Kick-off: parcel drone for the village delivery study

Our research group needs its own multirotor delivery drone for experiments on rural routes. We will build 40 a year. It flies a stored route, hovers low over a mat, lets its parcel go with nobody near it, and returns.

**Load.** One parcel of 10 kg in a taped carton of 404 × 380 × 302 mm. The taped flaps can't carry the weight. The parcel must stay on if electrical power fails, and must be free within a second of the command.

**Mass and power.** 15 kg without the parcel, so 25 kg at take-off, which keeps our flight permits simple. Supply is 44.4 V nominal, to suit our chargers. Loaded hover should take about 3.7 kW.

**Flight.** 10 km in all with the parcel still aboard, in case it can't be dropped, at 50 km/h over the ground in wind of up to 20 km/h. Full thrust must be at least 1.6 times the loaded weight. One failed battery must not bring the craft down. With one motor dead it must still land under control once the parcel is gone. It must hold its heading near steel roofs and power lines, where a compass can't be trusted.

**Size.** It lands on a round pad of 2.5 m, rotors included, and stands no higher than 750 mm. For the van it comes apart, and its largest piece must fit a space of 800 × 800 × 750 mm. Wiring must not need a soldering iron in the field.

**Landing.** A level 3 g touchdown with the parcel on must not bend anything.

**Environment.** Dry weather only, from dusty pads.

Processes and suppliers are open.

**Design reasoning**

I start with the weight, because everything follows from it. The brief allows 25 kg at take-off. My tally of pieces and wire comes to about 15.7 kg empty, so I size everything for 25.7 kg, or 252 N, and return to the excess at the end.

**Three arms, six rotors**

A flat four-rotor craft would fit the pad with larger, more efficient rotors, but it can't balance once a motor stops. A flat six survives that and wastes less power, since no rotor works in another's wash. With 711 mm rotors it even fits the same circle. But it needs three more arms, joints and harnesses on a craft that is already heavy. So I use three arms, each with one rotor above and one below, turning opposite ways. If one stops, its partner can hold that corner once the parcel is gone.

The rotor axes stand 745 mm from the centre, so the swept circle is 2 × (745 + 355.5) = 2,201 mm. One arm points forward and two stand 55° either side of the tail. With the weight at the centre, the nose arm carries 36% of it: 92 N loaded.

At 4,300 rpm I expect 186 N from a pair, still to be tested. The nose arm sets the reserve: 186 / 92 = 2.0.

Each rotor sits directly on a bought outrunner of 120 rpm/V, rated 2 N m with a 3.5 N m peak. Hover takes about 12.4 A a motor at 2,880 rpm. At 90% efficiency that is 12.4 × 44.4 × 0.9 / 302 = 1.64 N m, and 1.8 N m on the nose arm. That is 90% of the rating, so motor temperature there needs a test. At full throttle the torque rises by (4,300 / 2,880)² to about 3.7 N m, a little over the motor's peak, so the real reserve may be nearer 1.9.

The blades are bought laminate in balanced pairs, and they fold by hand. A 45 g blade with its centre of mass near 159 mm pulls 0.045 × 0.159 × 450² = 1.45 kN. That pull acts 13.5 mm above the middle of the hub's 20 × 5 mm web. A strap across the pivots' tips takes about two thirds of it; without the strap the web would see some 235 MPa in steady bending.

**Arms that come off**

A folding hinge would flex the supply cables each time, and a latch 45 mm from its pin would carry 65 / 0.045 = 1.4 kN with play in it. I prefer a plug-in joint 397 mm out. A 33 mm pilot, 28 mm long, enters a socket, a dowel sets the angle, and an M46 × 1.5 union nut draws the faces together. Bought contact inserts inside the joint mate as the arm slides in.

At full throttle the joint sees 186 × 0.348 = 65 N m. To keep the faces shut about the flange's 22 mm edge, the nut must pull 3 kN. That is roughly 0.2 × 3,000 × 0.046 = 28 N m, so a strap wrench belongs in the kit.

The outer tube is 38 × 0.8 mm. Where it leaves the joint it carries 186 × 289 / 852 = 63 MPa. The root tube, 40 × 1 mm, carries 186 × 493 / 1,165 = 79 MPa at its outer clamp. Dowels through the joints keep the rotor axes upright.

Two plates 50 mm apart hold the roots in split clamps. Thrust stretches the lower plate, 1.5 mm thick, and squeezes the deck, which is 2 mm because it could buckle; its buckling load, with the windows cut, still has to be worked out. Plates and tubes are 7075. Carbon laminate would save about 0.7 kg, all of my excess, but it needs bushes for the dowels and can't take clinched nuts. So far I stay with metal, whose reamed holes carry the alignment.

**Holding the parcel, and letting go**

One central hook would let the carton swing and turn. I use two, 244 mm apart, each in its own tower under the belly. The goods are strapped to a plywood hanger inside the carton, and its two lugs stand out through the top, so the flaps carry nothing. Four foam pads steady the carton.

Each hook's toe lies straight under its pivot, so the weight doesn't turn it. The servo's crank rests 5° past dead centre against a stop, and the parcel stays on without power. To open, the toe slides from under a 49 N bar. With friction of 0.3 that is 15 N at 56 mm, or 0.82 N m at the hook. Through a slot at least 25 mm from the pivot and a 7 mm crank, the servo needs about 0.23 N m, against 1 N m rated. The stroke takes 165 / 460 = 0.36 s.

**Standing on the ground**

Two hoops of 22 × 1.5 mm 6061-T6 tube are welded to skids 590 mm apart. At 3 g each foot takes 189 N. The longer lever, to the rear hoop's clamp, is 199 mm, so the top bar sees 189 × 199 / 464 = 81 MPa against a yield of 240. If two feet land first, that doubles and still holds. Welding softens the tube at the skids and braces, but in a level landing the load's lever there is under 15 mm.

The bends have a radius of 88 mm, four diameters, and are made cold so that the tube keeps its temper. The outer fibre stretches 12.5%, close to what T6 bears, so trial bends must be searched for cracks, and the radius must grow if they show any. The carton hangs 20 mm off the floor.

**Supply, wires and senses**

Two packs of 9.5 Ah give 2 × 44.4 × 9.5 = 844 Wh, of which the 10 km should take 661. Packs of 14.5 Ah, at 3.25 kg each, would bring the craft to 17.8 kg empty for energy that the hover sum doesn't call for. About 200 g of a pack is board and leads, which don't shrink with its cells, so I count 0.2 + 3.05 × 9.5 / 14.5 = 2.2 kg for the smaller one. Each feeds the drives through its own diode and switch on the power board. One pack, rated 95 A, can carry the 74 A hover alone, through a 110 A plug.

Each arm carries two pairs of AWG12 and two signal pairs inside its tube. The speed controllers sit in the aluminium pods, whose walls cool them. Two satellite antennas on masts 560 mm apart give the heading without a compass. The masts are 8 × 2 mm steel tube with an M5 thread, which keeps 1.5 mm of wall where an M6 would leave 1. The 50 g flight unit stands on four gel mounts of 0.3 N/mm, which puts it at 25 Hz, below the 48 Hz of hover.

**Making forty**

At 40 craft I make fewer than 500 of any piece in a year, so I avoid moulds. Plates, brackets and straps are laser-cut, and the joint pieces are turned. Pods, clamps, hubs and hooks are milled. Housings and covers are printed in nylon powder, which allows thin walls and notches without draft. The canopy is vacuum-formed ASA over one tool, so it has 3° of draft. Motors, controllers, servos, radios, packs and pillars are bought.

Assembly starts on the lower plate: gear saddles, clamps, masts and power board, then the wired roots, then the deck. The welded gear, the arms and the bench-built release towers follow. Packs, canopy and rotors go on last. In service, six thumb screws free the canopy, and one set screw and one nut free an arm.

**Against the brief**

- Parcel of 10 kg, held without power: met by the geometry of the two present drives, open for the shared one. Freed within a second: met by the present drives at the servo's rated speed, 0.36 s, and open too for the shared one.
- 15 kg empty: missed, at about 15.7 kg. Within 25 kg at take-off the craft carries only 9.3 kg. Laminate plates and bushed laminate tubes must save the other 0.7 kg, which gives 15.0 kg with nothing to spare. Their lay-up, bushes and captive nuts have to be worked out, and packs and frame must be weighed.
- 3.7 kW in hover: to be tested. I expect 6 × 12.4 × 44.4 = 3,303 W, about a tenth under. Supply: met, both packs are 12S, 44.4 V nominal.
- 10 km loaded: to be tested into the full wind. Twelve minutes at hover power takes 661 Wh, 78% of the packs. That leaves out the drag at 50 + 20 = 70 km/h of airspeed, so the power at that speed must be worked out before release. If the packs fall short, larger ones need still more weight saved elsewhere.
- Thrust reserve of 1.6: 1.9 to 2.0 expected, to be tested.
- One battery lost: met on current. A pack alone must give 6 × 12.4 = 74 A, 7.8 times its capacity in an hour, and is bought for 10 times, or 95 A. Its energy is the limit: a full pack holds 422 Wh, or 422 / 3,303 × 60 = 7.7 minutes of loaded hover, against 12 for the 10 km. So once a pack fails the craft must not simply fly on, and the stored route needs places where it can land short.
- One motor dead: to be tested. Empty, the nose arm needs 56 N and one rotor gives about 93. Loaded it needs 92, which leaves nothing to steer with, so the parcel must go first.
- Heading, and the stored route with its low hover: to be tested.
- Pad: met, 2.20 m. Height: met, 636 mm.
- Van: met, the body without arms is 718 × 677 × 636 mm. Field wiring: met, every arm and pack plugs in. A motor is soldered to its controller, so if one fails in the field the whole arm is swapped.
- 3 g landing: met by calculation for the hoops, at 81 MPa against 240. Not shown for the lower plate, which carries the parcel's 294 N between the leg clamps: its bending must be worked out before release, and the plate stiffened there if it yields. The hoops bend at about 9 g, and there is no damper.
- Dry and dusty: the motors are open and have only bearing shields, so dust life is to be tested.

Two weak spots remain. If one servo fails, the parcel hangs by one end. One servo must therefore draw both hooks, at 2 × 0.23 = 0.46 N m of its rated 1 N m, so that both stay shut if it fails; the linkage and its lock without power have to be worked out. The hubs bend once a turn in forward flight, and their fatigue life is untested. A broken hub throws its blades, so hubs must be run to failure on a caged rig that bends them in the same way, and replaced well before that age.

Open points, not yet in the model that follows:

- Shared hook drive and hub life: no release to fly without them.
- Lighter frame: this holds up release with the 10 kg parcel.
- Lower plate's bending at 3 g, deck's buckling load and power at 70 km/h: to be worked out before release.

design.py (build123d, millimetres) builds the pieces and their assembly, and ends with product, the parts list, where each made piece names the folder of its shop programs. Its other words: bodies: what moves as one, the first standing still; joins: how the copies of a body hold; joints: a tree, each at 0 in the pose drawn; stops: copies that meet at the end of a range; loops: pins that close a linkage; followers: pushed along until they touch; order: each copy with the way it comes from, and how far; show: about six seconds of the product at work; along: threaded on before the wire is fixed; carries: the load of its use; yearly: how many are made in a year; spec: the ratings, loads, sizes and flows of such a product; drives: what moves each axis; tools: tool points with their payload; balances: it walks, flies, swims or balances; harnesses: wires and cables with their ends, holds and runs, cut to length. Part 1 of 3:

FILE: design.py
"""Three-arm coaxial delivery drone with a 10 kg parcel."""

import functools
import math

from build123d import *


BASE = (Align.CENTER, Align.CENTER, Align.MIN)
HANG = (Align.CENTER, Align.CENTER, Align.MAX)
CLEAR = {2: 2.4, 2.5: 2.9, 3: 3.4, 4: 4.5, 5: 5.5, 6: 6.2, 8: 8.4}  # clearance holes
PITCH = {2: 0.4, 2.5: 0.45, 3: 0.5, 4: 0.7, 5: 0.8, 6: 1, 8: 1.25}
BREAK = 0.5  # lead-in chamfers
DOWEL_GRIP = 0.03  # the hole of a pressed m6 dowel is reamed so much under size


def polar(radius, angle):
    return radius * math.cos(math.radians(angle)), radius * math.sin(math.radians(angle))


def turned(angle, x, y):
    c, s = polar(1, angle)
    return x * c - y * s, x * s + y * c


def both_sides(*points):
    return [(x, side * y) for x, y in points for side in (-1, 1)]


# ---- Skeleton
ARM_ANGLES = (180, 305, 55)  # arms A, B, C
ARM_Z, ROTOR_R, ROTOR_D = 455, 745, 711
ROTOR_POSE = (-42, 83, -46, -33, -74, -31)  # upper and lower rotor of each arm

PLATE_T, DECK_T, SHEET_T, FRAME_GAP = 1.5, 2, 2.5, 50  # the arms stretch the lower plate and squeeze the deck
FLOOR_Z, CEILING_Z = ARM_Z - FRAME_GAP / 2, ARM_Z + FRAME_GAP / 2
BELLY_Z, DECK_Z = FLOOR_Z - PLATE_T, CEILING_Z + DECK_T
PLATE_END, PLATE_INSET = 258, 8
BELLY_HOLE_D, FRONT_PORT, REAR_PORT = 42, (-48, 0), (43, 0)
BELLY_HOLES = [FRONT_PORT, REAR_PORT, *both_sides((REAR_PORT[0], 88))]
CLAMP_R, CLAMP_BOLT_Y, CLAMP_SCREW_Y = (166, 246), 26, 14.5  # bolts shut a clamp, screws hold the plates to it
CLAMP_W, CLAMP_T, CLAMP_GAP = 61, 12, 0.4
CLAMP_CROWN, CLAMP_EAR, CLAMP_FILLET, CLAMP_TAP = 38, 15, 3.5, 7.6
SPACER_FLATS, SPACER_STUD, TAP_DEPTH = 7, 8, 11
GROMMET_HOLE, GROMMET_BORE, GROMMET_D, GROMMET_LIP = 20, 15, 24, 2
CLINCH_HOLE = 5.4  # self-clinching nut M4
NOSE_PORT, COAX_PORTS, LINK_PORTS = (-192, -52), both_sides((172, 60)), both_sides((130, 58))
DECK_WINDOW, DECK_WINDOWS = (76, 72), both_sides((-44, 57), (44, 57))
DECK_VENT_D, DECK_VENTS, TIP_VENT = 52, [(148, 0), *both_sides((15, 147))], (204, 48)
SMALL_VENT_D, SMALL_VENTS = 36, both_sides((-38, 143), polar(sum(CLAMP_R) / 2, ARM_ANGLES[2]))

# ---- Arm; turned pieces are steps of (diameter, length) from the inboard end
ROOT_D, ROOT_WALL, TUBE_D, TUBE_WALL, BOND = 40, 1, 38, 0.8, 0.3  # walls and glue gap
ROOT_BORE = ROOT_D - 2 * ROOT_WALL
ROOT_FROM, JOINT_R, SLEEVE_FROM = 152, 397, 624
# Dowels clock the arm from the inner clamp to the pod, which sets the rotors' axes upright
LOCATE_D, LOCATE_L, POD_DOWEL_L, DOWEL_PLAY = 4, 8, 14, 0.03
BOND_PIN_L, BOND_PIN_R = 6, (330, 440)
JOINT_M, JOINT_PITCH, JOINT_BORE, PILOT_L, SPIGOT_D = 46, 1.5, 33, 28, 41
SOCKET_OUT, SOCKET_IN = [(ROOT_BORE - BOND, 26), (ROOT_D, 41), (JOINT_M, 13)], [(35.5, 51), (JOINT_BORE, 29)]  # bores
SOCKET_FROM, SPIGOT_FROM = JOINT_R - sum(length for _, length in SOCKET_OUT), JOINT_R - PILOT_L
SPIGOT_OUT, SPIGOT_IN = [(JOINT_BORE - 0.06, PILOT_L), (44, 6), (SPIGOT_D, 53)], [(30, 23), (28, 10), (35, 5), (TUBE_D + BOND, 49)]
NUT_OUT, NUT_IN = [(50, 29)], [(JOINT_M, 22), (SPIGOT_D + 0.3, 7)]
NUT_FROM = JOINT_R + SPIGOT_OUT[1][1] - NUT_IN[0][1]
NUT_THREAD_L, NUT_LOCK_Z, NUT_LOCK_L = 17, NUT_IN[0][1] + NUT_IN[1][1] / 2, 4  # a set screw in its collar locks the nut
KEY_D, KEY_L, KEY_R, KEY_SUNK = 3, 10, 19.2, 6.5  # dowel that clocks the arm
# A pair of contact inserts, M40 size, mates as the arm is pushed in; the long guide pin enters first
INSERT_T, INSERT_NOSE, INSERT_PLAY = 10, (28, 13.5), 0.1
POWER_PIN_R, SIGNAL_PIN_R = 8, 2.5
CONTACTS = [(3.5, 8, [polar(POWER_PIN_R, 45 + 90 * k) for k in range(4)]), (1, 6, [polar(SIGNAL_PIN_R, 90 * k) for k in range(4)]), (3, 12, [(10.5, 0)])]  # diameter, length, places
POD_SEAT_D, POD_SEAT_L = 41, 16
SLEEVE_OUT, SLEEVE_IN = [(42.5, 57), (POD_SEAT_D, POD_SEAT_L + 0.2), (42.5, 2.8)], [(TUBE_D + BOND, POD_SEAT_L + 60)]
TUBE_FROM = SPIGOT_FROM + sum(length for _, length in SPIGOT_IN[:-1])
ROOT_L, TUBE_L = SOCKET_FROM + SOCKET_OUT[0][1] - ROOT_FROM, 287
BUNG_D, BUNG_BORE, BUNG_T = 39.4, 12, 5

# ---- Pod: two like halves, each with a motor outside and its controller inside
POD_D, POD_H, POD_WALL, POD_FLOOR = 99, 32, 3, 3.5  # wall and floor
POD_NECK, POD_NECK_W = SLEEVE_FROM + SLEEVE_OUT[0][1] + 0.1 - ROTOR_R, 61
POD_SCREW, POD_TAP = (-56, 25.5), 15
POD_DOWEL = (POD_SCREW[0], 0)
FLUTE_D, FLUTES = 4, both_sides(*[polar(POD_D / 2, a) for a in range(40, 121, 10)])
COVER_ARC, COVER_H, COVER_T, POD_HATCH = 64, 58, 1.5, (32, 24)  # the hatch behind the cover, for the phase joints
COVER_SCREWS = [(angle, z) for angle in (-26, 26) for z in (7, 21)]
LEAD_SLOT, LEAD_X = (22, 8), 37
POD_VENT_W, POD_VENT_R, POD_VENT_ARC = 14, 38, 84
SINK_D = 9  # ISO 10642 M4
ESC_SIZE, ESC_X, ESC_EAR = (50, 32, 12), -7, 3
PAD_T, PAD_SEATED = 0.5, 0.4  # the controller's ears seat on the floor and squeeze the pad
ESC_SCREWS, ESC_OUTLET = both_sides((ESC_X, 21)), (10, 24, 6)

# ---- Motor
MOTOR_D, MOTOR_H, MOTOR_BASE_D, MOTOR_BASE_T = 106, 36, 94, 7
MOTOR_SCREWS = [polar(25, 45 + 90 * k) for k in range(4)]  # four M4 on a 50 circle
MOTOR_VENT_D, MOTOR_VENTS = 12, both_sides((0, 36))
HUB_SCREWS = [polar(11.5, 45 + 90 * k) for k in range(4)]  # four M3 on a 23 circle
STATOR_D, STATOR_BORE, STATOR_Z, STATOR_H, TEETH = 96, 64, 14, 10, 36
POLES, AIR_GAP, BELL_BORE, BELL_TOP = 42, 0.4, 102, 34
SHAFT_D, SHAFT_PILOT_D, SEAT_D = 12, 6, 32
BEARING_D, BEARING_W, BEARING_Z = 24, 6, (3, 22)  # 6901

# ---- Rotor
HUB_T, HUB_W, HUB_POST_D, HUB_POST_H, PIVOT_R, PIVOT_D = 5, 20, 18, 12, 38, 8
HUB_FILLET = 2  # at the posts' feet, where forward flight bends the hub once a turn
BLADE_ROOT_D, BLADE_ROOT_T, STRAP_W = 26, 6, 18
THRUST_D, THRUST_BORE, THRUST_T = 18, 8.2, 1  # a PTFE washer on each face of a blade
DISC_OD, DISC_ID, DISC_T, DISC_FREE, DISC_SET = 16, 8.2, 0.6, 1.05, 0.8  # DIN 2093 B 16; set so, it clamps the root with 330 N
SHIM_T = 0.5  # picked from 0.3 to 0.7 to set the disc spring's height
BLADE_Z = HUB_POST_H + THRUST_T
SHIM_Z = BLADE_Z + BLADE_ROOT_T + THRUST_T
STRAP_Z = SHIM_Z + SHIM_T + DISC_SET
PIVOT_PIN_D = PIVOT_D - 0.05
STRAP_EYE, PIVOT_TOP = 6, STRAP_Z + SHEET_T - 0.3  # the pivots' tips stand in the strap, which takes most of the blades' pull
PIVOT_TIP_D = STRAP_EYE - 0.06
# Blade stations from the pivot: span, leading edge y and z, chord, thickness, pitch angle. The blade rises so that its pull balances its lift.
BLADE = [(7, 10, 0, 20, 5, 0), (36, 14, 4, 40, 5.6, 14), (78, 18, 10, 70, 5, 19), (165, 15, 10, 50, 3.5, 13), (ROTOR_D / 2 - PIVOT_R, 8, 13, 17, 2, 8)]
LOWER_PITCH = 1.2  # degrees more on a lower blade, which works in the upper one's wash
BLADE_FOLD = {"Upper": (-147, 140), "Lower": (-132, 153.5)}  # until the blade meets its hub
ROTOR_RPM = 4300  # at full throttle a pair lifts 186 N; loaded hover is near 2900
BLADE_SECTIONS = 23
BLADE_CAMBER, BLADE_EDGE = 0.03, 0.9

# ---- Canopy
CANOPY_RIM, CANOPY_H, CANOPY_WALL, CANOPY_DRAFT = 429, 170, 1.2, 3
CANOPY_END, CANOPY_CORNER, BEVEL = 269, (246, 76), (23, 29)
END_ROUND, SIDE_ROUND, REAR_ROUND = (105, 84), (22, 16), (66, 84)  # run and rise of the roof's edges
CHANNEL_DEPTH, CHANNEL_RIM, CHANNEL_SLOPE = 4, 8, 9
NOTCH_W = 48
# Two thumb screws hold each corner of the roof, one with a ball head and one with a flat head
BALL_KNOB, FLAT_KNOB, FLAT_KNOB_T, KNOB_FLUTES = (10, 21), (14, 15), 6, 12  # across and high
KNOB_NECK, KNOB_COLLAR, KNOB_STUD = 5, (8, 3), 12
NOSE_POSTS, NOSE_SLEEVE = [(-199, 0), (-221, 0)], 20  # the nose falls away, so its knobs stand on sleeves
POST_D, POST_L, PILLAR_L, POST_HOLE = 8, 88, 110, 6  # posts under the nose; over arms B and C, pillars in the inner root caps
SHELF_D, SHELF_FLARE, WASHER_D, WASHER_BORE, WASHER_T = 16, 40, 12, 4, 2
CANOPY_POST = [(POST_D, POST_L)]
GASKET = (250, 12, 6)  # foam in each flank, which the deck's edge squeezes by a third: it stops rattle and is no seal

# ---- Landing gear
LEG_D, SKID_D, HOOP_WALL, GEAR_WALL = 22, 25, 1.5, 1  # walls
LEG_X, TRACK, LEG_SPLAY = 122, 590, 3
LEG_BEND_R = 4 * LEG_D  # T6 tube bends cold at this radius, and so keeps its temper
SKID_L, PLUG_HEAD, PLUG_DEPTH, BRACE_Z, VENT_D = 626, 4, 13, 286, 3
LEG_CLAMP_W, LEG_CLAMP_H, LEG_CAP_H, LEG_CLAMP_T, LEG_BOLT = 44, 16, 21, 14, 17.5
LINER_T, LINER_SQUEEZE, LINER_ARC = 2, 0.3, 170  # a hoop rocks in its rubber liners, so that its whole width springs
LEG_BORE = LEG_D + 2 * (LINER_T - LINER_SQUEEZE)
HOOP_Z = BELLY_Z - LEG_CLAMP_H
LEG_CLAMPS = both_sides((-LEG_X, 108), (LEG_X, 96))
SPACERS = [(x + side * LEG_BOLT, y) for x, y in LEG_CLAMPS for side in (-1, 1)]

# ---- Parcel and release: two like towers, each with a hook and its servo
CARTON, CARTON_TOP = (404, 380, 302), 322
TAPE_W, TAPE_PITCH, TAPE_RISE, TAPE_T = 48, 134, 8, 0.3
HOOK_X, HOOK_Z, HOOK_T, HOOK_PIN_D = LEG_X, 390, 6, 5
TOE_Z, LUG_BAR_D, LUG_BAR_L, LUG_PLAY = 334, 6, 50, 1.5
TOE_FLAT, TOE_TIP, TOE_TIP_R = 4, (18, -4), 1.4  # past its flat the toe slopes down, and picks up a bar that is 6 mm low
# The goods are strapped to a plywood hanger inside the carton; the hanger carries the lugs, and goes back to the depot
CARTON_WALL, FLAPS_T = 5, 8
HANGER_L, HANGER_W, HANGER_T = 368, 40, 12
BAND_W, BAND_T, BAND_X = 12, 0.6, HOOK_X + 13.5
LUG_T, LUG_W, LUG_TIP_W, LUG_TOP, LUG_TAPER, LUG_FOOT = 12, 34, 16, 21, 11, (24, 50, 4)
HANGER_Z = CARTON_TOP - FLAPS_T - BAND_T - HANGER_T
GOODS_Z = CARTON_TOP - CARTON[2] + FLAPS_T + BAND_T
LOAD_LIFT = 1  # pushed up to the ends of the cheeks' slots, the bars stand so much higher than they hang
JAW_Z, JAW_W, FUNNEL_W = CARTON_TOP + 4, 36, 28  # a funnel in each jaw leads a bar into its slot
SWAY_POST_L, SWAY_D, SWAY_BORE, SWAY_PAD_T = 60, 30, 10, 8  # a foam pad under each leg clamp presses 1 mm on the carton, over the hanger
SWAY_Z = HOOP_Z - LEG_CAP_H - SWAY_POST_L - SHEET_T
# In a tower, x runs outward from the hook's pivot. A roller on the servo's disc runs in a slot of the hook, whose lower end stops it both ways
CRANK_Z, CRANK_R, CRANK_D, CRANK_T, CRANK_GAP, CRANK_SWING = 358, 7, 20, 4, 3, 165
OVER_CENTRE = 5  # shut, the crank is past dead centre: a push on the hook holds it on its stop
CRANK_PIN = polar(CRANK_R, -OVER_CENTRE)
CRANK_X, ROLLER_Z = -CRANK_PIN[0], CRANK_Z + CRANK_PIN[1]
CRANK_HOLES = [polar(CRANK_R, 90 * k) for k in range(4)]  # 25-tooth disc horn: four M3 on a 14 circle
LINK_D, LINK_L, ROLLER_D, ROLLER_PLAY, ROLLER_FLOAT, SLOT_TRAVEL = 4, 8, 8, 0.1, 0.3, 7.5
ROLLER_OUT, ROLLER_IN = [(ROLLER_D - ROLLER_PLAY, LINK_L - ROLLER_FLOAT)], [(LINK_D, LINK_L - ROLLER_FLOAT)]
HOOK_BACK, HOOK_FRONT, HOOK_SWING = -12, 9, (-24.8, 0.2)
STRIKER_Z, STRIKER_L = 376, 20
CHEEK_Y, CHEEK_T, CHEEK_FLANGE, CHEEK_BEND_R = 18, 3, 23, 3
CHEEK_OUT, FLANGE_Z = CHEEK_Y + CHEEK_T, BELLY_Z - CHEEK_T
TOWER_W, TOWER_Z, HOOP_NOTCH_W = 73, 335, 25
CHEEK_WINDOWS = [((15, 366), (28, 26))]  # middle and size
CHEEK_BOLTS, CHEEK_HOLE = [(-29, 33), (29, 33)], 5
HOUSING, HOUSING_WALL, HOUSING_R, HOUSING_GAP = (76, 110, 96), 1.3, 6, 0.5
HOUSING_MOUTH, LEAD_NOTCHES = (58, 84), ((96, 14), (34, 6))  # the notches' width and depth: toward the middle, and outward
SERVO_SIZE, SERVO_X, SERVO_EAR_T, SERVO_UP, SERVO_WASHER_T = (40.4, 20, 36.7), -10.1, 2.5, 10, 0.5
SERVO_COLLAR, SPLINE_D, SPLINE_TOP, CRANK_SINK = 1.6, 5.9, 15.4, 1.1
SERVO_SCREWS = both_sides((SERVO_X - 24.75, 5), (SERVO_X + 24.75, 5))  # standard servo: 49.5 x 10
BLOCK_Z, BLOCK_W, BLOCK_H, BLOCK_SCREWS, BLOCK_TAP = 388, 9, 18, (4, 14), 8
BLOCK_X, HOUSING_SCREWS = (HOUSING[0] - BLOCK_W) / 2 - HOUSING_WALL, [(y, BLOCK_H / 2) for y in (-10, 10)]
HOOK_PIN_L, HOOK_BORE, CLIP_GROOVE, CLIP_T = 48, 8, (4, 0.8), 0.7
HOOK_PIN = [(HOOK_PIN_D - 0.03, HOOK_PIN_L)]
COLLAR_L, BUSH_GRIP = CHEEK_Y - HOOK_T / 2 - 0.25, 0.08
COLLAR_OUT, COLLAR_IN = [(12, COLLAR_L)], [(HOOK_BORE, COLLAR_L)]
BUSH_OUT, BUSH_IN = [*COLLAR_OUT, (HOOK_BORE + BUSH_GRIP, HOOK_T + COLLAR_L)], [(HOOK_PIN_D + 0.1, HOOK_T + 2 * COLLAR_L)]
SWITCH_SIZE, SWITCH_PITCH, SWITCH_WASHER_T, SWITCH_SET = (19.8, 10.2, 6.4), 9.5, 0.3, 4  # the fitter slides it in its slots until the shut hook trips it
LEVER_HINGE, LEVER_L, LEVER_T, LEVER_W = (-8.6, 7.6), 16, 0.3, 3.6
LEVER_FREE, LEVER_PRESSED, LEVER_STOP = 12.5, 3.5, 2  # degrees; the switch trips at 5
STRIKER_ON_LEVER = turned(LEVER_PRESSED, LEVER_L - 1.5, (LEVER_T + KEY_D) / 2)
HOOK_SWITCH = (LEVER_HINGE[1] + STRIKER_ON_LEVER[1], STRIKER_Z - LEVER_HINGE[0] - STRIKER_ON_LEVER[0])
EYE_SIZE, EYE_PITCH, EYE_GAP = (25, 20, 7), 19, 6  # looks down on the carton
EYE_Z, EYE_SPACER = CARTON_TOP + EYE_GAP + EYE_SIZE[1] - 4, 10  # the spacers keep it clear of the lug's bar

# ---- Masts and sensors
BRACKET_T = 4  # with steel masts, their first mode lies between the hover's 38 to 48 Hz and its blade pass
BRACKET_Z = BELLY_Z - BRACKET_T
FRONT_MAST, REAR_MAST, MAST_D, MAST_BORE, MAST_L = (-302, -32), (258, -32), 8, 4, 137
FRONT_BOLTS, REAR_BOLTS, REAR_SPACERS = both_sides((-231, 39), (-218, 39)), both_sides((172, 24)), both_sides((186, 24))
FRONT_BRACKET, REAR_BRACKET = [(-210, 46), (-312, 46), (-354, 24)], [(164, 34), (215, 34), (245, 43), (276, 43)]
FOOT_OUT, FOOT_BORE_L = [(8, 11.5), (6.4, 2.5), (14, 44)], 41
MAST_NUT_OUT, MAST_NUT_TAP, MAST_TAP = [(20, 28)], 15, 10
ANTENNA_D, ANTENNA_H, ANTENNA_LEAD = 27, 55, (10, 0)
ANTENNA_SCREWS = both_sides((0, 10))
ANTENNA_SEAT_D, ANTENNA_SEAT_T, ANTENNA_HUB = 31, 3, (12, 8)
STIRRUP_W, STIRRUP_RISE, STIRRUP_T = 10, 9, 2.5  # the seat stands so far over the mast's end
COAX_D, COAX_HOLE, FRONT_COAX, REAR_COAX = 1.8, 7, (-320, -32), (269, -32)
RANGER_X, RANGER_SIZE, RANGER_LENS = -336, (32, 46, 22), (22, 26)
RANGER_SCREWS = both_sides((0, 14))
DATA_ANTENNA, DATA_ANTENNA_SIZE = (248, 12), (14, 58)
BUTTON_AT, BUTTON_M = (-5, -88), 16

# ---- Supply and avionics
BATTERY, BATTERY_Y, BATTERY_LEAD_X, HANDLE = (190, 104, 52), 59, -80, (20, 90, 12)
FENCE_X, FENCE_L, FENCE_T, FENCE_H, FENCE_FOOT, FENCE_HOLES = 100, 150, 1, 16, 13, both_sides((7.5, 50))
BATTERY_MAT, FENCE_LINER, FOAM_SEATED = (184, 98, 3), (140, 10, 3), 2  # 3 mm foam under load
BATTERY_Z = DECK_Z + FOAM_SEATED
WEBBING_W, WEBBING_T, WEBBING_X = 20, 1.5, 44  # two straps go round each pack and through the deck
INLET_AT, INLET_SIZE, INLET_FLANGE, INLET_SCREWS = (-150, 55), (13, 26, 20), (16, 46, 5), both_sides((0, 18.5))  # QS8 pack plug
INLET_PITCH, INLET_SUNK, PLUG_NOSE, PLUG_GRIP = 13, 3, (10, 23, 14), 24
TERMINAL_X, TERMINAL_PITCH, TERMINAL_SIZE, TERMINAL_TAP, RING_T = -70, 18, (10, 10, 8.5), 7.5, 2
TERMINAL_HOLE, TERMINAL_PINS = 1.5, [(2.54 * (k // 4 - 1.5), 2.54 * (k % 4 - 1.5)) for k in range(16)]
BOARD_T, STANDOFF_H = 1.6, 20
POWER_Z, POWER_FRONT, POWER_REAR, POWER_SIDE, POWER_CORNER = FLOOR_Z + STANDOFF_H, -88, 68, 77, 68
POWER_POSTS = both_sides((-83, 72), (-74, 35), (2, 70), (58, 27))
PACK_VOLTS, HOVER_AMPS = 44.4, 14  # amps of a motor on the nose arm, which carries most; the mean is 12.4
MOTOR_SOCKET_Y, SIGNAL_SOCKET_Y, LINK_SOCKET_Y, ARMING_SOCKET = 10, (24, 25, -25), 11, (-2, -57)
FLIGHT_X, FLIGHT_W = 148, 70
DAMPER, DAMPER_WAIST = (9, 16), (4.5, 5)  # gel, 0.3 N/mm each: the 50 g unit swings at 25 Hz, below the rotors
FLIGHT_LINK_X, PILOT_SOCKET_X = -12, 3
FLIGHT_Z = DECK_Z + DAMPER[1]
FLIGHT_POSTS = both_sides((-30, 30), (30, 30))
CASE_H, CASE_WALL, CASE_WINDOW = 10.4, 1.6, (48, 6)
RADIO_SIZE, RADIO_AT, RADIO_SCREWS = (44, 56, 16), (162, 130), both_sides((0, 18))
JACK_X, JACK_H = 10, 8
PILOT_SIZE = (22, 34, 8)


# ---- Shared sketches

def stepped(steps, inside=False):
    """Points (radius, z) along turned steps, with a lead-in at both ends."""
    points, z, lead = [], 0, 0.3 if inside else -BREAK
    for d, length in steps:
        points += [(d / 2, z), (d / 2, z + length)]
        z += length
    (first, _), (last, _) = points[0], points[-1]
    return [(first + lead, 0), (first, abs(lead)), *points[1:-1], (last, z - abs(lead)), (last + lead, z)]


def length_of(steps):
    return sum(length for _, length in steps)


def half_section(outside, inside=None):
    bore = stepped(inside, True) if inside else [(0, 0), (0, length_of(outside))]
    with BuildSketch(Plane.XZ) as section:
        Polygon(*stepped(outside), *bore[::-1], align=None)
    return section.sketch


def circles(*groups, z=0):
    """Circles from groups of (diameter, places)."""
    with BuildSketch(Plane.XY.offset(z)) as holes:
        for d, places in groups:
            with Locations(*places):
                Circle(d / 2)
    return holes.sketch


def flanks():
    """Direction and distance from the centre of the canopy's flat side after each arm."""
    halves = [(b - a) % 360 / 2 for a, b in zip(ARM_ANGLES, ARM_ANGLES[1:] + ARM_ANGLES[:1])]
    return [(a + half, turned(-half, *CANOPY_CORNER)[0]) for a, half in zip(ARM_ANGLES, halves)]


def body_plan(end, side_inset, rear_inset, channel=False):
    """Corners of the three-sided plan: bevelled ends at that radius, flanks set in from the canopy's rim."""
    points, shoulder = [], end - BEVEL[0]
    for k, angle in enumerate(ARM_ANGLES):
        for side, (normal, distance) in ((-1, flanks()[k - 1]), (1, flanks()[k])):
            c, s = polar(1, normal - angle)
            wide = (distance - (side_inset if normal % 360 else rear_inset) - shoulder * c) / abs(s)
            rim = wide - BEVEL[1]
            half = [(end, rim), (shoulder, wide)]
            if channel:
                half = [(end - CHANNEL_DEPTH, rim - CHANNEL_RIM - CHANNEL_SLOPE), (end, rim - CHANNEL_RIM), *half]
            points += [turned(angle, x, side * y) for x, y in half[::side]]
    return points


def on_arms(*points):
    return [turned(angle, *point) for angle in ARM_ANGLES for point in points]


def shifted(points, x, y=0):
    return [(px + x, py + y) for px, py in points]


def cross_hole(d, z, angle):
    """A hole from the z axis outward, through one wall."""
    with BuildPart() as hole:
        with Locations(Plane((0, 0, z), z_dir=(*polar(1, angle), 0))):
            Cylinder(d / 2, POD_D, align=BASE)
    return hole.part


CLAMP_BOLTS = on_arms(*both_sides(*[(r, CLAMP_BOLT_Y) for r in CLAMP_R]))
CLAMP_SCREWS = on_arms(*both_sides(*[(r, CLAMP_SCREW_Y) for r in CLAMP_R]))
NOSE_SCREWS = CLAMP_SCREWS[2:4]  # these hold the front bracket too
FENCE_BOLTS = [turned(angle, FENCE_X + x, y) for angle in (0, 180) for x, y in FENCE_HOLES]
INLET_BOLTS = [p for at in both_sides(INLET_AT) for p in shifted(INLET_SCREWS, *at)]
TERMINALS = [p for _, y in both_sides(INLET_AT) for p in shifted(both_sides((TERMINAL_X, TERMINAL_PITCH / 2)), 0, y)]  # minus and plus of each pack
BALL_PILLARS, FLAT_PILLARS = (both_sides(turned(ARM_ANGLES[2], CLAMP_R[0], side * CLAMP_SCREW_Y)) for side in (1, -1))
PILLARS = BALL_PILLARS + FLAT_PILLARS
CAP_SCREWS = [at for at in CLAMP_SCREWS if all(math.dist(at, pillar) > 1 for pillar in PILLARS)]
NOSE_SHELF_Z, ROOF_SHELF_Z = (DECK_Z + length + WASHER_T + CANOPY_WALL for length in (POST_L, PILLAR_L))
SHELVES = [(NOSE_POSTS, NOSE_SHELF_Z), *[(ends, ROOF_SHELF_Z) for ends in zip(BALL_PILLARS, FLAT_PILLARS)]]
CHEEK_NUTS = both_sides(*shifted(CHEEK_BOLTS, -HOOK_X), *shifted(CHEEK_BOLTS, HOOK_X))
RADIO_BOLTS = [p for at in both_sides(RADIO_AT) for p in shifted(RADIO_SCREWS, *at)]
DAMPERS = shifted(FLIGHT_POSTS, FLIGHT_X)
TIP_VENTS = [at for at in on_arms(*both_sides(TIP_VENT)) if at[0] < FLIGHT_X]  # none under the radios


# ---- Centre frame

def plate_outline():
    with BuildSketch() as outline:
        Polygon(*body_plan(PLATE_END, PLATE_INSET, PLATE_INSET), align=None)
        fillet(outline.vertices(), 10)
    return outline.sketch


def make_lower_plate():
    with BuildPart() as plate:
        extrude(plate_outline(), PLATE_T)
        screws = CLAMP_SCREWS + SPACERS + REAR_SPACERS + FRONT_BOLTS + REAR_BOLTS
        extrude(circles((CLEAR[4], screws), (CLEAR[3], POWER_POSTS), (CLINCH_HOLE, CHEEK_NUTS)), PLATE_T, mode=Mode.SUBTRACT)
        ports = circles((BELLY_HOLE_D, BELLY_HOLES), (GROMMET_HOLE, [NOSE_PORT, *COAX_PORTS]), (BUTTON_M + 0.3, [BUTTON_AT]))
        extrude(ports, PLATE_T, mode=Mode.SUBTRACT)
    return plate.part


def make_upper_plate():
    with BuildPart() as plate:
        extrude(plate_outline(), DECK_T)
        screws = CLAMP_SCREWS + SPACERS + REAR_SPACERS + NOSE_POSTS + FENCE_BOLTS
        extrude(circles((CLEAR[4], screws), (CLEAR[3], DAMPERS + RADIO_BOLTS + INLET_BOLTS)), DECK_T, mode=Mode.SUBTRACT)
        extrude(circles((GROMMET_HOLE, COAX_PORTS + LINK_PORTS), (DECK_VENT_D, DECK_VENTS + TIP_VENTS), (SMALL_VENT_D, SMALL_VENTS)), DECK_T, mode=Mode.SUBTRACT)
        with BuildSketch():
            with Locations(*both_sides(INLET_AT)):
                RectangleRounded(INLET_SIZE[0] + 0.6, INLET_SIZE[1] + 0.6, 2)
            with Locations(*DECK_WINDOWS):
                RectangleRounded(*DECK_WINDOW, 14)
            with GridLocations(2 * WEBBING_X, 0, 2, 1):
                RectangleRounded(WEBBING_W + 3, 2 * BATTERY_Y - BATTERY[1], 1.5)
                with Locations(*both_sides((0, BATTERY_Y + BATTERY[1] / 2 + 2))):
                    RectangleRounded(WEBBING_W + 3, 4, 1.5)
        extrude(amount=DECK_T, mode=Mode.SUBTRACT)
    return plate.part


def saddle(width, height, bore):
    """One half of a split clamp, seen along its tube."""
    with BuildSketch() as half:
        with Locations((0, CLAMP_GAP / 2)):
            Rectangle(width, height - CLAMP_GAP / 2, align=(Align.CENTER, Align.MIN))
        Circle(bore / 2, mode=Mode.SUBTRACT)
        chamfer(half.vertices(), BREAK)
    return half.sketch


def clamp_outline(radius=CLAMP_FILLET):
    with BuildSketch() as outline:
        add(saddle(CLAMP_W, FRAME_GAP / 2, ROOT_D))
        with Locations((0, CLAMP_EAR + ROOT_D / 2)), GridLocations(CLAMP_CROWN + ROOT_D, 0, 2, 1):
            RectangleRounded(ROOT_D, ROOT_D, radius, mode=Mode.SUBTRACT)
    return outline.sketch


def pair(x):
    return [(-x, 0), (x, 0)]


def root_clamp(*holes):
    with BuildPart() as clamp:
        extrude(clamp_outline(), CLAMP_T / 2, both=True)
        for groups, depth in ((holes, FRAME_GAP / 2), ([(4, pair(CLAMP_SCREW_Y))], CLAMP_TAP)):
            with BuildSketch(Plane.XZ.offset(-FRAME_GAP / 2)):
                add(circles(*groups))
            extrude(amount=depth, mode=Mode.SUBTRACT)
    return clamp.part


def make_root_clamp():
    return root_clamp((4, pair(CLAMP_BOLT_Y)), (LOCATE_D - DOWEL_GRIP, [(0, 0)]))


def make_root_cap():
    return root_clamp((CLEAR[4], pair(CLAMP_BOLT_Y)))


def make_pillar(length):
    with BuildPart() as pillar:
        extrude(hexagon(SPACER_FLATS), length)
        Cylinder(2, SPACER_STUD, align=HANG)
        with Locations((0, 0, length)):
            Hole(2, TAP_DEPTH)
    return pillar.part


# ---- Arm

def tube_section(d, wall):
    with BuildSketch() as ring:
        Circle(d / 2)
        Circle(d / 2 - wall, mode=Mode.SUBTRACT)
    return ring.sketch


def make_root_tube():
    with BuildPart() as tube:
        extrude(tube_section(ROOT_D, ROOT_WALL), ROOT_L)
        add(cross_hole(LOCATE_D + DOWEL_PLAY, CLAMP_R[0] - ROOT_FROM, 0), mode=Mode.SUBTRACT)
        add(cross_hole(KEY_D + DOWEL_PLAY, BOND_PIN_R[0] - ROOT_FROM, 90), mode=Mode.SUBTRACT)
    return tube.part


def make_arm_tube():
    with BuildPart() as tube:
        extrude(tube_section(TUBE_D, TUBE_WALL), TUBE_L)
        add(cross_hole(KEY_D + DOWEL_PLAY, BOND_PIN_R[1] - TUBE_FROM, 90), mode=Mode.SUBTRACT)
        for angle in (0, 180):
            add(cross_hole(LOCATE_D + DOWEL_PLAY, ROTOR_R + POD_DOWEL[0] - TUBE_FROM, angle), mode=Mode.SUBTRACT)
    return tube.part


def make_joint_socket():
    with BuildPart() as socket:
        revolve(half_section(SOCKET_OUT, SOCKET_IN), Axis.Z)
        with Locations((KEY_R, 0, length_of(SOCKET_OUT))):
            Cylinder((KEY_D - DOWEL_GRIP) / 2, KEY_SUNK, align=HANG, mode=Mode.SUBTRACT)
        add(cross_hole(KEY_D + DOWEL_PLAY, BOND_PIN_R[0] - SOCKET_FROM, 90), mode=Mode.SUBTRACT)
    return socket.part


def make_arm_spigot():
    with BuildPart() as spigot:
        revolve(half_section(SPIGOT_OUT, SPIGOT_IN), Axis.Z)
        with Locations((KEY_R, 0, PILOT_L)):
            Cylinder(KEY_D / 2 + 0.05, KEY_L - KEY_SUNK + 0.5, align=BASE, mode=Mode.SUBTRACT)
        add(cross_hole(KEY_D + DOWEL_PLAY, BOND_PIN_R[1] - SPIGOT_FROM, 90), mode=Mode.SUBTRACT)
    return spigot.part


def make_root_insert():
    """The live side has the sockets. It is bonded against the step in the joint socket's bore, which is z = 0."""
    with BuildPart() as insert:
        Cylinder((SOCKET_IN[0][0] - INSERT_PLAY) / 2, INSERT_T, align=HANG)
        Cylinder(INSERT_NOSE[0] / 2, INSERT_NOSE[1], align=BASE)
        chamfer(insert.edges().sort_by(Axis.Z)[-1], 1)
        for d, length, places in CONTACTS:
            extrude(circles((d + INSERT_PLAY, places), z=INSERT_NOSE[1]), -length, mode=Mode.SUBTRACT)
    return insert.part


def make_arm_insert():
    """Its pins stand back inside the spigot's pilot, against whose step it is bonded."""
    with BuildPart() as insert:
        Cylinder((SPIGOT_IN[0][0] - INSERT_PLAY) / 2, INSERT_T, align=HANG)
        for d, length, places in CONTACTS:
            extrude(circles((d, places), z=-INSERT_T), -length)
    return insert.part


def make_union_nut():
    with BuildPart() as nut:
        revolve(half_section(NUT_OUT, NUT_IN), Axis.Z)
        with BuildSketch(Plane.YZ):
            add(circles((3, [(0, NUT_LOCK_Z)])))
        extrude(amount=JOINT_M, mode=Mode.SUBTRACT)
    return nut.part


def make_pod_sleeve():
    with BuildPart() as sleeve:
        revolve(half_section(SLEEVE_OUT, SLEEVE_IN), Axis.Z)
        for angle in (0, 180):
            add(cross_hole(LOCATE_D + DOWEL_PLAY, ROTOR_R + POD_DOWEL[0] - SLEEVE_FROM, angle), mode=Mode.SUBTRACT)
    return sleeve.part


def make_cable_bung():
    # The fitter slits it with a knife to lay it round the harness; it is drawn whole
    with BuildPart() as bung:
        extrude(tube_section(BUNG_D, (BUNG_D - BUNG_BORE) / 2), BUNG_T)
    return bung.part


# ---- Pod

def pod_outline():
    with BuildSketch() as outline:
        Circle(POD_D / 2)
        Rectangle(-POD_NECK, POD_NECK_W, align=(Align.MAX, Align.CENTER))
        fillet(outline.vertices().group_by(Axis.X)[1], 10)
        fillet(outline.vertices().group_by(Axis.X)[0], 4)
    return outline.sketch


def pod_room():
    with BuildSketch() as room:
        Circle(POD_D / 2 - POD_WALL)
        with Locations((POD_NECK + POD_SEAT_L, 0)):
            RectangleRounded(POD_D / 4, POD_NECK_W - 2 * POD_WALL, 6, align=(Align.MIN, Align.CENTER))  # room for the sleeve's lip
    return room.sketch


def pod_vents():
    with BuildSketch() as vents:
        for middle in (90, 270):
            with BuildLine(mode=Mode.PRIVATE) as arc:
                CenterArc((0, 0), POD_VENT_R, middle - POD_VENT_ARC / 2, POD_VENT_ARC)
            SlotArc(arc.wire(), POD_VENT_W)
    return vents.sketch


def pod_lead_slot():
    with BuildSketch() as slot, Locations((LEAD_X, 0)):
        SlotOverall(*LEAD_SLOT, rotation=90)
    return slot.sketch


def pod_hatch():
    with BuildSketch() as hatch, Locations((POD_D / 2 - POD_WALL, 0)):
        RectangleRounded(19, POD_HATCH[0], 5.5)
    return hatch.sketch


def make_pod_half():
    with BuildPart() as pod:
        extrude(Pos(0, 0, CLAMP_GAP / 2) * pod_outline(), POD_H - CLAMP_GAP / 2)
        extrude(pod_room(), POD_H - POD_FLOOR, mode=Mode.SUBTRACT)
        extrude(pod_vents() + pod_lead_slot(), POD_H, dir=(0, 0, 1), mode=Mode.SUBTRACT)
        extrude(pod_hatch(), POD_HATCH[1], mode=Mode.SUBTRACT)
        for angle, z in COVER_SCREWS:
            add(cross_hole(3, z, angle), mode=Mode.SUBTRACT)
        tapped, plain = both_sides(POD_SCREW)
        extrude(circles((FLUTE_D, FLUTES), (CLEAR[5], [plain]), (3, ESC_SCREWS), (LOCATE_D - DOWEL_GRIP, [POD_DOWEL])), POD_H, mode=Mode.SUBTRACT)
        extrude(circles((5, [tapped])), POD_TAP, mode=Mode.SUBTRACT)
        with BuildSketch(Plane.YZ.offset(POD_NECK)):
            Circle(POD_SEAT_D / 2)
        extrude(amount=POD_SEAT_L, mode=Mode.SUBTRACT)
        with Locations(Plane.XY.offset(POD_H - POD_FLOOR).reverse()), Locations(*MOTOR_SCREWS):
            CounterSinkHole(CLEAR[4] / 2, SINK_D / 2, POD_FLOOR, 90)
    return pod.part


def make_pod_cover():
    with BuildPart() as cover:
        with BuildSketch(Plane.XZ.rotated((0, 0, -COVER_ARC / 2))), Locations(((POD_D + COVER_T) / 2, 0)):
            Rectangle(COVER_T, COVER_H)
        revolve(axis=Axis.Z, revolution_arc=COVER_ARC)
        for angle, z in both_sides(*COVER_SCREWS):
            add(cross_hole(CLEAR[3], z, angle), mode=Mode.SUBTRACT)
    return cover.part


def make_speed_controller():
    with BuildPart() as esc:
        Box(*ESC_SIZE, align=BASE)
        fillet(esc.edges().filter_by(Axis.Z), 3)
        with Locations(((ESC_SIZE[0] - ESC_OUTLET[0]) / 2, 0, ESC_SIZE[2])):
            Box(*ESC_OUTLET, align=BASE)
        with BuildSketch():
            SlotCenterToCenter(2 * ESC_SCREWS[1][1], 9, rotation=90)
        extrude(amount=ESC_EAR - PAD_SEATED)
        with Locations(*shifted(ESC_SCREWS, -ESC_X)):
            Cylinder(4, PAD_SEATED, align=HANG)
            Hole(CLEAR[3] / 2)
    return esc.part


def make_thermal_pad():
    return foam_strip(*ESC_SIZE[:2], PAD_T)


# ---- Motor

def make_motor_base():
    with BuildPart() as base:
        with BuildSketch():
            Circle(MOTOR_BASE_D / 2)
            with PolarLocations(MOTOR_BASE_D / 2, 24, 7.5):
                Rectangle(8, 6, mode=Mode.SUBTRACT)
            add(circles((4, MOTOR_SCREWS), (MOTOR_VENT_D, MOTOR_VENTS)), mode=Mode.SUBTRACT)
        extrude(amount=MOTOR_BASE_T)
        Cylinder(SEAT_D / 2, BEARING_Z[1] + BEARING_W, align=BASE)
        with BuildSketch(Plane.XY.offset(STATOR_Z + 3)):
            Circle(STATOR_BORE / 2)
            with PolarLocations(23.5, 8):
                Circle(6, mode=Mode.SUBTRACT)
        extrude(amount=STATOR_H - 6)
        Cylinder(BEARING_D / 2 - 1.5, MOTOR_H, align=BASE, mode=Mode.SUBTRACT)
        with Locations((0, 0, 0), (0, 0, BEARING_Z[1])):
            Cylinder(BEARING_D / 2, BEARING_Z[0] + BEARING_W, align=BASE, mode=Mode.SUBTRACT)
    return base.part


def make_motor_stator():
    with BuildPart() as stator:
        with BuildSketch(Plane.XY.offset(STATOR_Z)):
            add(tube_section(STATOR_D, 1.2))
            with PolarLocations(STATOR_D / 2, TEETH, 180 / TEETH):
                Rectangle(4, 2, mode=Mode.SUBTRACT)
            add(tube_section(STATOR_BORE + 6, 3))
            with PolarLocations((STATOR_D + STATOR_BORE) / 4, TEETH):
                Rectangle((STATOR_D - STATOR_BORE) / 2 - 1, 2.6)
        extrude(amount=STATOR_H)
    return stator.part


def make_motor_winding():
    with BuildPart() as winding:
        with Locations((0, 0, STATOR_Z + STATOR_H / 2)), PolarLocations(STATOR_D / 2 - 7, TEETH):
            Box(10, 5.8, STATOR_H + 5)
            Box(10, 2.6, STATOR_H, mode=Mode.SUBTRACT)
        extrude(Pos(0, 0, STATOR_Z - 2) * tube_section(STATOR_D - 22, 2), 1.5)
    return winding.part


def make_motor_bearing():
    with BuildPart() as bearing:
        extrude(tube_section(BEARING_D, (BEARING_D - SHAFT_D) / 2), BEARING_W)
        for z in (0, BEARING_W - 0.4):
            extrude(Pos(0, 0, z) * tube_section(BEARING_D - 3, 2.6), 0.4, mode=Mode.SUBTRACT)  # shields
    return bearing.part


def make_motor_bell():
    with BuildPart() as bell:
        with Locations((0, 0, BELL_TOP)):
            Cylinder(MOTOR_D / 2, BELL_TOP - MOTOR_BASE_T - 2, align=HANG)
        chamfer(bell.edges().sort_by(Axis.Z)[-1], 2)
        Cylinder(BELL_BORE / 2, BELL_TOP - 3, align=BASE, mode=Mode.SUBTRACT)
        with BuildSketch():
            with PolarLocations(33, 6):
                Trapezoid(34, 22, 66, rotation=90)
        extrude(amount=MOTOR_H, mode=Mode.SUBTRACT)
        with Locations((0, 0, MOTOR_H)):
            Cylinder(SEAT_D / 2, 7, align=HANG)
        extrude(circles((SHAFT_D - 0.04, [(0, 0)]), (3, HUB_SCREWS)), MOTOR_H, mode=Mode.SUBTRACT)
    return bell.part


def make_motor_magnets():
    with BuildPart() as magnets:
        with BuildSketch(Plane.XY.offset(STATOR_Z - 1)):
            add(tube_section(BELL_BORE, (BELL_BORE - STATOR_D) / 2 - AIR_GAP))
            with PolarLocations(STATOR_D / 2, POLES):
                Rectangle(5, 1.4, mode=Mode.SUBTRACT)
        extrude(amount=STATOR_H + 2)
    return magnets.part


def make_motor_shaft():
    journal, collar = SHAFT_D - 0.04, BEARING_Z[1] + BEARING_W
    steps = [(journal, 1), (11.5, 1), (journal, collar - BEARING_Z[0]), (15, 1), (journal, MOTOR_H - collar - 1), (SHAFT_PILOT_D - 0.04, STRAP_Z - 3)]
    with BuildPart() as shaft:
        revolve(Pos(0, 0, BEARING_Z[0] - 2) * half_section(steps), Axis.Z)
    return shaft.part


def make_motor_circlip():
    with BuildPart() as clip:
        with BuildSketch(Plane.XY.offset(BEARING_Z[0] - 1)):
            add(tube_section(15.5, 2))
            Rectangle(SHAFT_D, 2, align=(Align.MIN, Align.CENTER), mode=Mode.SUBTRACT)
        extrude(amount=0.95)
    return clip.part


# ---- Rotor

PIVOTS = [(PIVOT_R, 0), (-PIVOT_R, 0)]


def hub_outline():
    with BuildSketch() as outline:
        SlotCenterToCenter(2 * PIVOT_R, HUB_W)
        Circle(SEAT_D / 2)
        fillet(outline.vertices().filter_by_position(Axis.X, -SEAT_D / 2, SEAT_D / 2), 8)
    return outline.sketch


def make_rotor_hub():
    with BuildPart() as hub:
        Cylinder(PIVOT_R + HUB_W, HUB_T, align=BASE)
        extrude(circles((HUB_POST_D, PIVOTS)), HUB_POST_H)
        fillet(hub.edges(Select.NEW).filter_by(GeomType.CIRCLE), HUB_FILLET)
        extrude(hub_outline(), HUB_POST_H, mode=Mode.INTERSECT)
        for d, foot, top in ((PIVOT_PIN_D, HUB_POST_H, STRAP_Z), (PIVOT_TIP_D, STRAP_Z, PIVOT_TOP)):
            extrude(circles((d, PIVOTS), z=foot), top - foot)
        chamfer(hub.edges().group_by(Axis.Z)[-1], 0.3)
        extrude(circles((SHAFT_PILOT_D, [(0, 0)]), (CLEAR[3], HUB_SCREWS), (4, PIVOTS)), PIVOT_TOP, mode=Mode.SUBTRACT)
    return hub.part


def make_hub_strap():
    with BuildPart() as strap:
        with BuildSketch():
            SlotCenterToCenter(2 * PIVOT_R, STRAP_W)
            add(circles((STRAP_EYE, PIVOTS)), mode=Mode.SUBTRACT)
        extrude(amount=SHEET_T)
    return strap.part


def blade_stations(hand):
    """Stations at even steps along the span."""
    stations, rows = [], [BLADE[0], *[(*row, pitch + LOWER_PITCH * (hand > 0)) for *row, pitch in BLADE[1:]]]
    for k in range(BLADE_SECTIONS):
        x = BLADE[0][0] + (BLADE[-1][0] - BLADE[0][0]) * k / (BLADE_SECTIONS - 1)
        a, b = next(pair for pair in zip(rows, rows[1:]) if x <= pair[1][0])
        stations.append([u + (v - u) * (x - a[0]) / (b[0] - a[0]) for u, v in zip(a, b)])
    return stations


def camber_point(station, share, hand, side=0):
    """A point at that share of the chord: on the mean line, or on the upper (1) or lower (-1) face."""
    x, nose_y, nose_z, chord, thick, angle = station
    half = 5 * thick * (0.297 * math.sqrt(share) - 0.126 * share - 0.352 * share ** 2 + 0.284 * share ** 3 - 0.103 * share ** 4)  # NACA four-digit
    rise = 4 * BLADE_CAMBER * min(angle / 8, 1) * chord * share * (1 - share)
    y, z = turned(angle, -share * chord, rise)
    return x, hand * (nose_y + y), nose_z + z + side * (half + share ** 2 * BLADE_EDGE / 2)


def blade(hand):
    """hand 1 lifts when it turns anticlockwise from above."""
    # The laminate, its foam core and the eye's bonded bush are one solid
    shares = (1, 0.8, 0.6, 0.4, 0.25, 0.12, 0.04, 0.01)
    sections = []
    for station in blade_stations(hand):
        points = [camber_point(station, s, hand, 1) for s in (*shares, 0)] + [camber_point(station, s, hand, -1) for s in shares[::-1]]
        along = [-math.sqrt(s) for s in shares] + [0] + [math.sqrt(s) for s in shares[::-1]]
        sections.append(Face(Wire([Edge.make_spline([Vector(p) for p in points], parameters=along), Edge.make_line(points[-1], points[0])])))
    with BuildPart() as part:
        loft(sections)
        Cylinder(BLADE_ROOT_D / 2, BLADE_ROOT_T, rotation=(0, 0, 180))
        Hole(PIVOT_D / 2)
    return part.part


def make_upper_blade():
    return blade(-1)


def make_lower_blade():
    return blade(1)


# ---- Canopy

def canopy_section(z, wall):
    def inset(run, rise):
        over = max(z - (CANOPY_H - rise), 0) / (rise - wall)
        return wall + z * math.tan(math.radians(CANOPY_DRAFT)) + (run - wall) * (1 - math.sqrt(max(1 - over ** 2, 0)))

    with BuildSketch(Plane.XY.offset(z)) as section:
        Polygon(*body_plan(CANOPY_END - inset(*END_ROUND), inset(*SIDE_ROUND), inset(*REAR_ROUND), True), align=None)
        fillet(section.vertices(), 11)
    return section.sketch

def knob_shelf(ends, z, wall):
    """The room over a level seat for two knobs."""
    (x0, y0), (x1, y1) = ends
    floor = z - CANOPY_RIM - wall
    with BuildPart() as room:
        for height in (floor, CANOPY_H + 1):
            across = SHELF_D + 2 * wall * math.tan(math.radians(45 - SHELF_FLARE / 2)) + 2 * (height - floor) * math.tan(math.radians(SHELF_FLARE))
            with BuildSketch(Plane.XY.offset(height)), Locations(((x0 + x1) / 2, (y0 + y1) / 2)):
                SlotCenterToCenter(math.dist(*ends), across, rotation=math.degrees(math.atan2(y1 - y0, x1 - x0)))
        loft()
    return room.part


@functools.cache
def canopy_body(wall=0, skirt=0):
    """The canopy as a solid, or the room in it; skirt carries it on below the rim."""
    shoulder = CANOPY_H - END_ROUND[1]
    heights = [-skirt, *(shoulder * f for f in (0.08, 0.22, 0.4, 0.6, 0.8))]
    heights += [shoulder + polar(END_ROUND[1] - wall, a)[1] for a in (0, 13, 26, 39, 51, 61, 70, 78, 84, 90)]
    with BuildPart() as body:
        loft([canopy_section(z, wall) for z in heights])
        add([knob_shelf(ends, z, wall) for ends, z in SHELVES], mode=Mode.SUBTRACT)
    return body.part


def canopy_openings():
    with BuildPart() as openings:
        for angle in ARM_ANGLES:
            with BuildSketch(Plane.YZ.rotated((0, 0, angle)).offset(CANOPY_CORNER[0])):
                SlotCenterToCenter(2 * (ARM_Z - CANOPY_RIM), NOTCH_W, rotation=90)
            extrude(amount=BEVEL[0] + 1)
        extrude(circles((POST_HOLE, NOSE_POSTS + PILLARS)), CANOPY_H)
    return openings.part


def make_canopy():
    with BuildPart() as canopy:
        add(canopy_body())
        add([canopy_body(CANOPY_WALL, 1), canopy_openings()], mode=Mode.SUBTRACT, clean=False)
    return canopy.part


def make_canopy_post():
    with BuildPart() as post:
        revolve(half_section(CANOPY_POST), Axis.Z)
        with Locations((0, 0, 0), (0, 0, POST_L - TAP_DEPTH)):
            Cylinder(2, TAP_DEPTH, align=BASE, mode=Mode.SUBTRACT)
    return post.part


def knob_stem(stud, high):
    """Stud, collar and neck of a thumb screw; the collar bears at z = 0."""
    return Pos(0, 0, -stud) * half_section([(4, stud), KNOB_COLLAR, (KNOB_NECK, high - KNOB_COLLAR[1])])


def make_ball_knob(stud=KNOB_STUD):
    across, high = BALL_KNOB
    with BuildPart() as knob:
        revolve(knob_stem(stud, high - across / 2), Axis.Z)
        with Locations((0, 0, high - across / 2)):
            Sphere(across / 2)
    return knob.part


def make_flat_knob(stud=KNOB_STUD):
    across, high = FLAT_KNOB
    with BuildPart() as knob:
        with Locations((0, 0, high)):
            Cylinder(across / 2, FLAT_KNOB_T, align=HANG)
        fillet(knob.edges().filter_by(GeomType.CIRCLE), 2)
        with PolarLocations(across / 2 + 0.5, KNOB_FLUTES, 180 / KNOB_FLUTES):
            Cylinder(1, high, align=BASE, mode=Mode.SUBTRACT)
        revolve(knob_stem(stud, high - FLAT_KNOB_T / 2), Axis.Z)
    return knob.part


def foam_strip(length, width, thickness):
    with BuildPart() as strip:
        with BuildSketch():
            RectangleRounded(length, width, 3)
        extrude(amount=thickness)
    return strip.part


def make_canopy_gasket():
    return foam_strip(*GASKET)


def make_post_washer():
    with BuildPart() as washer:
        extrude(tube_section(WASHER_D, (WASHER_D - WASHER_BORE) / 2), WASHER_T)
    return washer.part


# ---- Landing gear

def leg_y(z):
    return TRACK / 2 - (z - SKID_D / 2) * math.tan(math.radians(LEG_SPLAY))


def hoop_path():
    corners = [(-leg_y(SKID_D / 2), SKID_D / 2), (-leg_y(HOOP_Z), HOOP_Z), (leg_y(HOOP_Z), HOOP_Z), (leg_y(SKID_D / 2), SKID_D / 2)]
    with BuildLine() as path:
        FilletPolyline(*corners, radius=LEG_BEND_R)
    return path.wire()


HOOP_TRIM, BRACE_TRIM = 7.5, 5  # the notches' horns are cut back to a land


def make_leg_hoop():
    """Two legs, bent from one tube."""
    path = hoop_path()
    with BuildPart() as hoop:
        sweep(Plane(path @ 0, z_dir=path % 0) * tube_section(LEG_D, HOOP_WALL), path)
        for side in (-1, 1):
            with Locations(Location((side * TRACK / 2, SKID_D / 2), side * LEG_SPLAY)):
                Cylinder(SKID_D / 2, 2 * LEG_D, mode=Mode.SUBTRACT)
                Box(2 * LEG_D, 2 * HOOP_TRIM, 2 * LEG_D, mode=Mode.SUBTRACT)
    return hoop.part


def make_skid():
    with BuildPart() as skid:
        extrude(tube_section(SKID_D, GEAR_WALL), SKID_L / 2, both=True)
        with BuildSketch(Plane.YZ):
            add(circles((VENT_D, both_sides((0, LEG_X)))))  # vents under the legs
        extrude(amount=-SKID_D, mode=Mode.SUBTRACT)
    return skid.part


def make_side_brace():
    with BuildPart() as brace:
        extrude(Plane.YZ * tube_section(LEG_D, GEAR_WALL), LEG_X - BRACE_TRIM, both=True)
        with Locations((-LEG_X, 0), (LEG_X, 0)):
            Cylinder(LEG_D / 2, 2 * LEG_D, mode=Mode.SUBTRACT)
        Cylinder(VENT_D / 2, LEG_D, align=HANG, mode=Mode.SUBTRACT)  # weld vent
    return brace.part


def make_skid_plug():
    with BuildPart() as plug:
        Cylinder(SKID_D / 2, PLUG_HEAD, align=BASE)
        fillet(plug.edges().sort_by(Axis.Z)[-1], 1.6)
        extrude(tube_section(SKID_D - 2 * GEAR_WALL - 2.4, 1.6), -PLUG_DEPTH)
        for rib in range(1, 5):
            extrude(Pos(0, 0, -2.8 * rib) * tube_section(SKID_D - 2 * GEAR_WALL, 2), 0.9)  # the ribs are drawn as the tube has bent them
    return plug.part


def leg_clamp(height, *holes):
    with BuildPart() as clamp:
        extrude(saddle(LEG_CLAMP_W, height, LEG_BORE), LEG_CLAMP_T / 2, both=True)
        with BuildSketch(Plane.XZ):
            add(circles(*holes))
        extrude(amount=-height, mode=Mode.SUBTRACT)
    return clamp.part


def make_leg_saddle():
    return leg_clamp(LEG_CLAMP_H, (4, pair(LEG_BOLT)))


def make_leg_cap():
    return leg_clamp(LEG_CAP_H, (CLEAR[4], pair(LEG_BOLT)), (4, [(0, 0)]))


def make_leg_liner():
    """A strip laid round the y axis, from straight below it."""
    with BuildPart() as liner:
        with BuildSketch(Plane.YZ), Locations((0, -(LEG_D + LINER_T) / 2)):
            Rectangle(LEG_CLAMP_T, LINER_T)
        revolve(axis=-Axis.Y, revolution_arc=LINER_ARC)
    return liner.part


def make_sway_foot():
    return make_ring(SWAY_D, CLEAR[4], SHEET_T)


def make_sway_pad():
    return make_ring(SWAY_D, SWAY_BORE, SWAY_PAD_T)


# ---- Release

SWITCH_SCREWS, EYE_SCREWS = pair(SWITCH_PITCH / 2), pair(EYE_PITCH / 2)
SERVO_TAPPED, EYE_TAPPED = [(CRANK_X - x, CRANK_Z + y) for x, y in SERVO_SCREWS], shifted(EYE_SCREWS, 0, EYE_Z)
SWITCH_SLOTS = shifted([turned(90, *at) for at in SWITCH_SCREWS], -HOOK_SWITCH[0], HOOK_SWITCH[1])
BLOCK_BOLTS = [(side * BLOCK_X, BLOCK_Z + z) for side in (-1, 1) for z in BLOCK_SCREWS]


def servo_window():
    with BuildSketch() as window, Locations((CRANK_X - SERVO_X, CRANK_Z)):
        RectangleRounded(SERVO_SIZE[0] + 0.6, SERVO_SIZE[1] + 0.6, 0.8)
    return window.sketch


def switch_windows():
    with BuildSketch() as windows:
        with Locations(*SWITCH_SLOTS):
            SlotCenterToCenter(SWITCH_SET, CLEAR[2])
        for at, size in CHEEK_WINDOWS:
            with Locations(at):
                RectangleRounded(*size, 5)
    return windows.sketch


def cheek_web(top, windows):
    """A side of a tower, with its slotted jaw, up to that height."""
    slot, drop = LUG_BAR_D + LUG_PLAY, TOWER_Z - JAW_Z
    half = [(slot / 2, TOE_Z), (FUNNEL_W / 2, JAW_Z), (JAW_W / 2, JAW_Z), (JAW_W / 2 + drop, TOWER_Z), (TOWER_W / 2, TOWER_Z), (TOWER_W / 2, top)]
    with BuildSketch() as web:
        Polygon(*half, *[(-x, z) for x, z in half[::-1]], align=None)
        with Locations((0, TOE_Z)):
            SlotOverall(2 * (LUG_BAR_D + LOAD_LIFT), slot, rotation=90, mode=Mode.SUBTRACT)
        fillet(web.vertices().filter_by_position(Axis.Y, JAW_Z, TOWER_Z), 1.5)
        with Locations((0, BELLY_Z + LEG_CLAMP_H)):
            SlotCenterToCenter(4 * LEG_CLAMP_H, HOOP_NOTCH_W, rotation=90, mode=Mode.SUBTRACT)
        add([windows, circles((CLEAR[3], BLOCK_BOLTS))], mode=Mode.SUBTRACT)
    return web.sketch


def cheek(windows, threads):
    """Lies on its inner face, with the flanges bent up; y is the height above the floor."""
    with BuildPart() as side:
        with BuildSketch(Plane.YZ) as angle:
            Polygon((CARTON_TOP, 0), (BELLY_Z, 0), (BELLY_Z, CHEEK_FLANGE), (FLANGE_Z, CHEEK_FLANGE), (FLANGE_Z, CHEEK_T), (CARTON_TOP, CHEEK_T), align=None)
            fillet(angle.vertices().sort_by_distance((FLANGE_Z, CHEEK_T))[0], CHEEK_BEND_R)
            fillet(angle.vertices().sort_by_distance((BELLY_Z, 0))[0], CHEEK_BEND_R + CHEEK_T)
        extrude(amount=TOWER_W, both=True)
        extrude(cheek_web(BELLY_Z + 1, windows), CHEEK_FLANGE, mode=Mode.INTERSECT)
        extrude(circles((3, threads), (HOOK_PIN_D, [(0, HOOK_Z)])), CHEEK_T, mode=Mode.SUBTRACT)
        with BuildSketch(Plane.XZ.offset(-BELLY_Z)):
            add(circles((CHEEK_HOLE, shifted(CHEEK_BOLTS, 0, -CHEEK_Y))))
        extrude(amount=CHEEK_T, mode=Mode.SUBTRACT)
    return side.part


def make_release_cheek():
    return cheek(servo_window(), SERVO_TAPPED)


def make_switch_cheek():
    return cheek(switch_windows(), EYE_TAPPED)
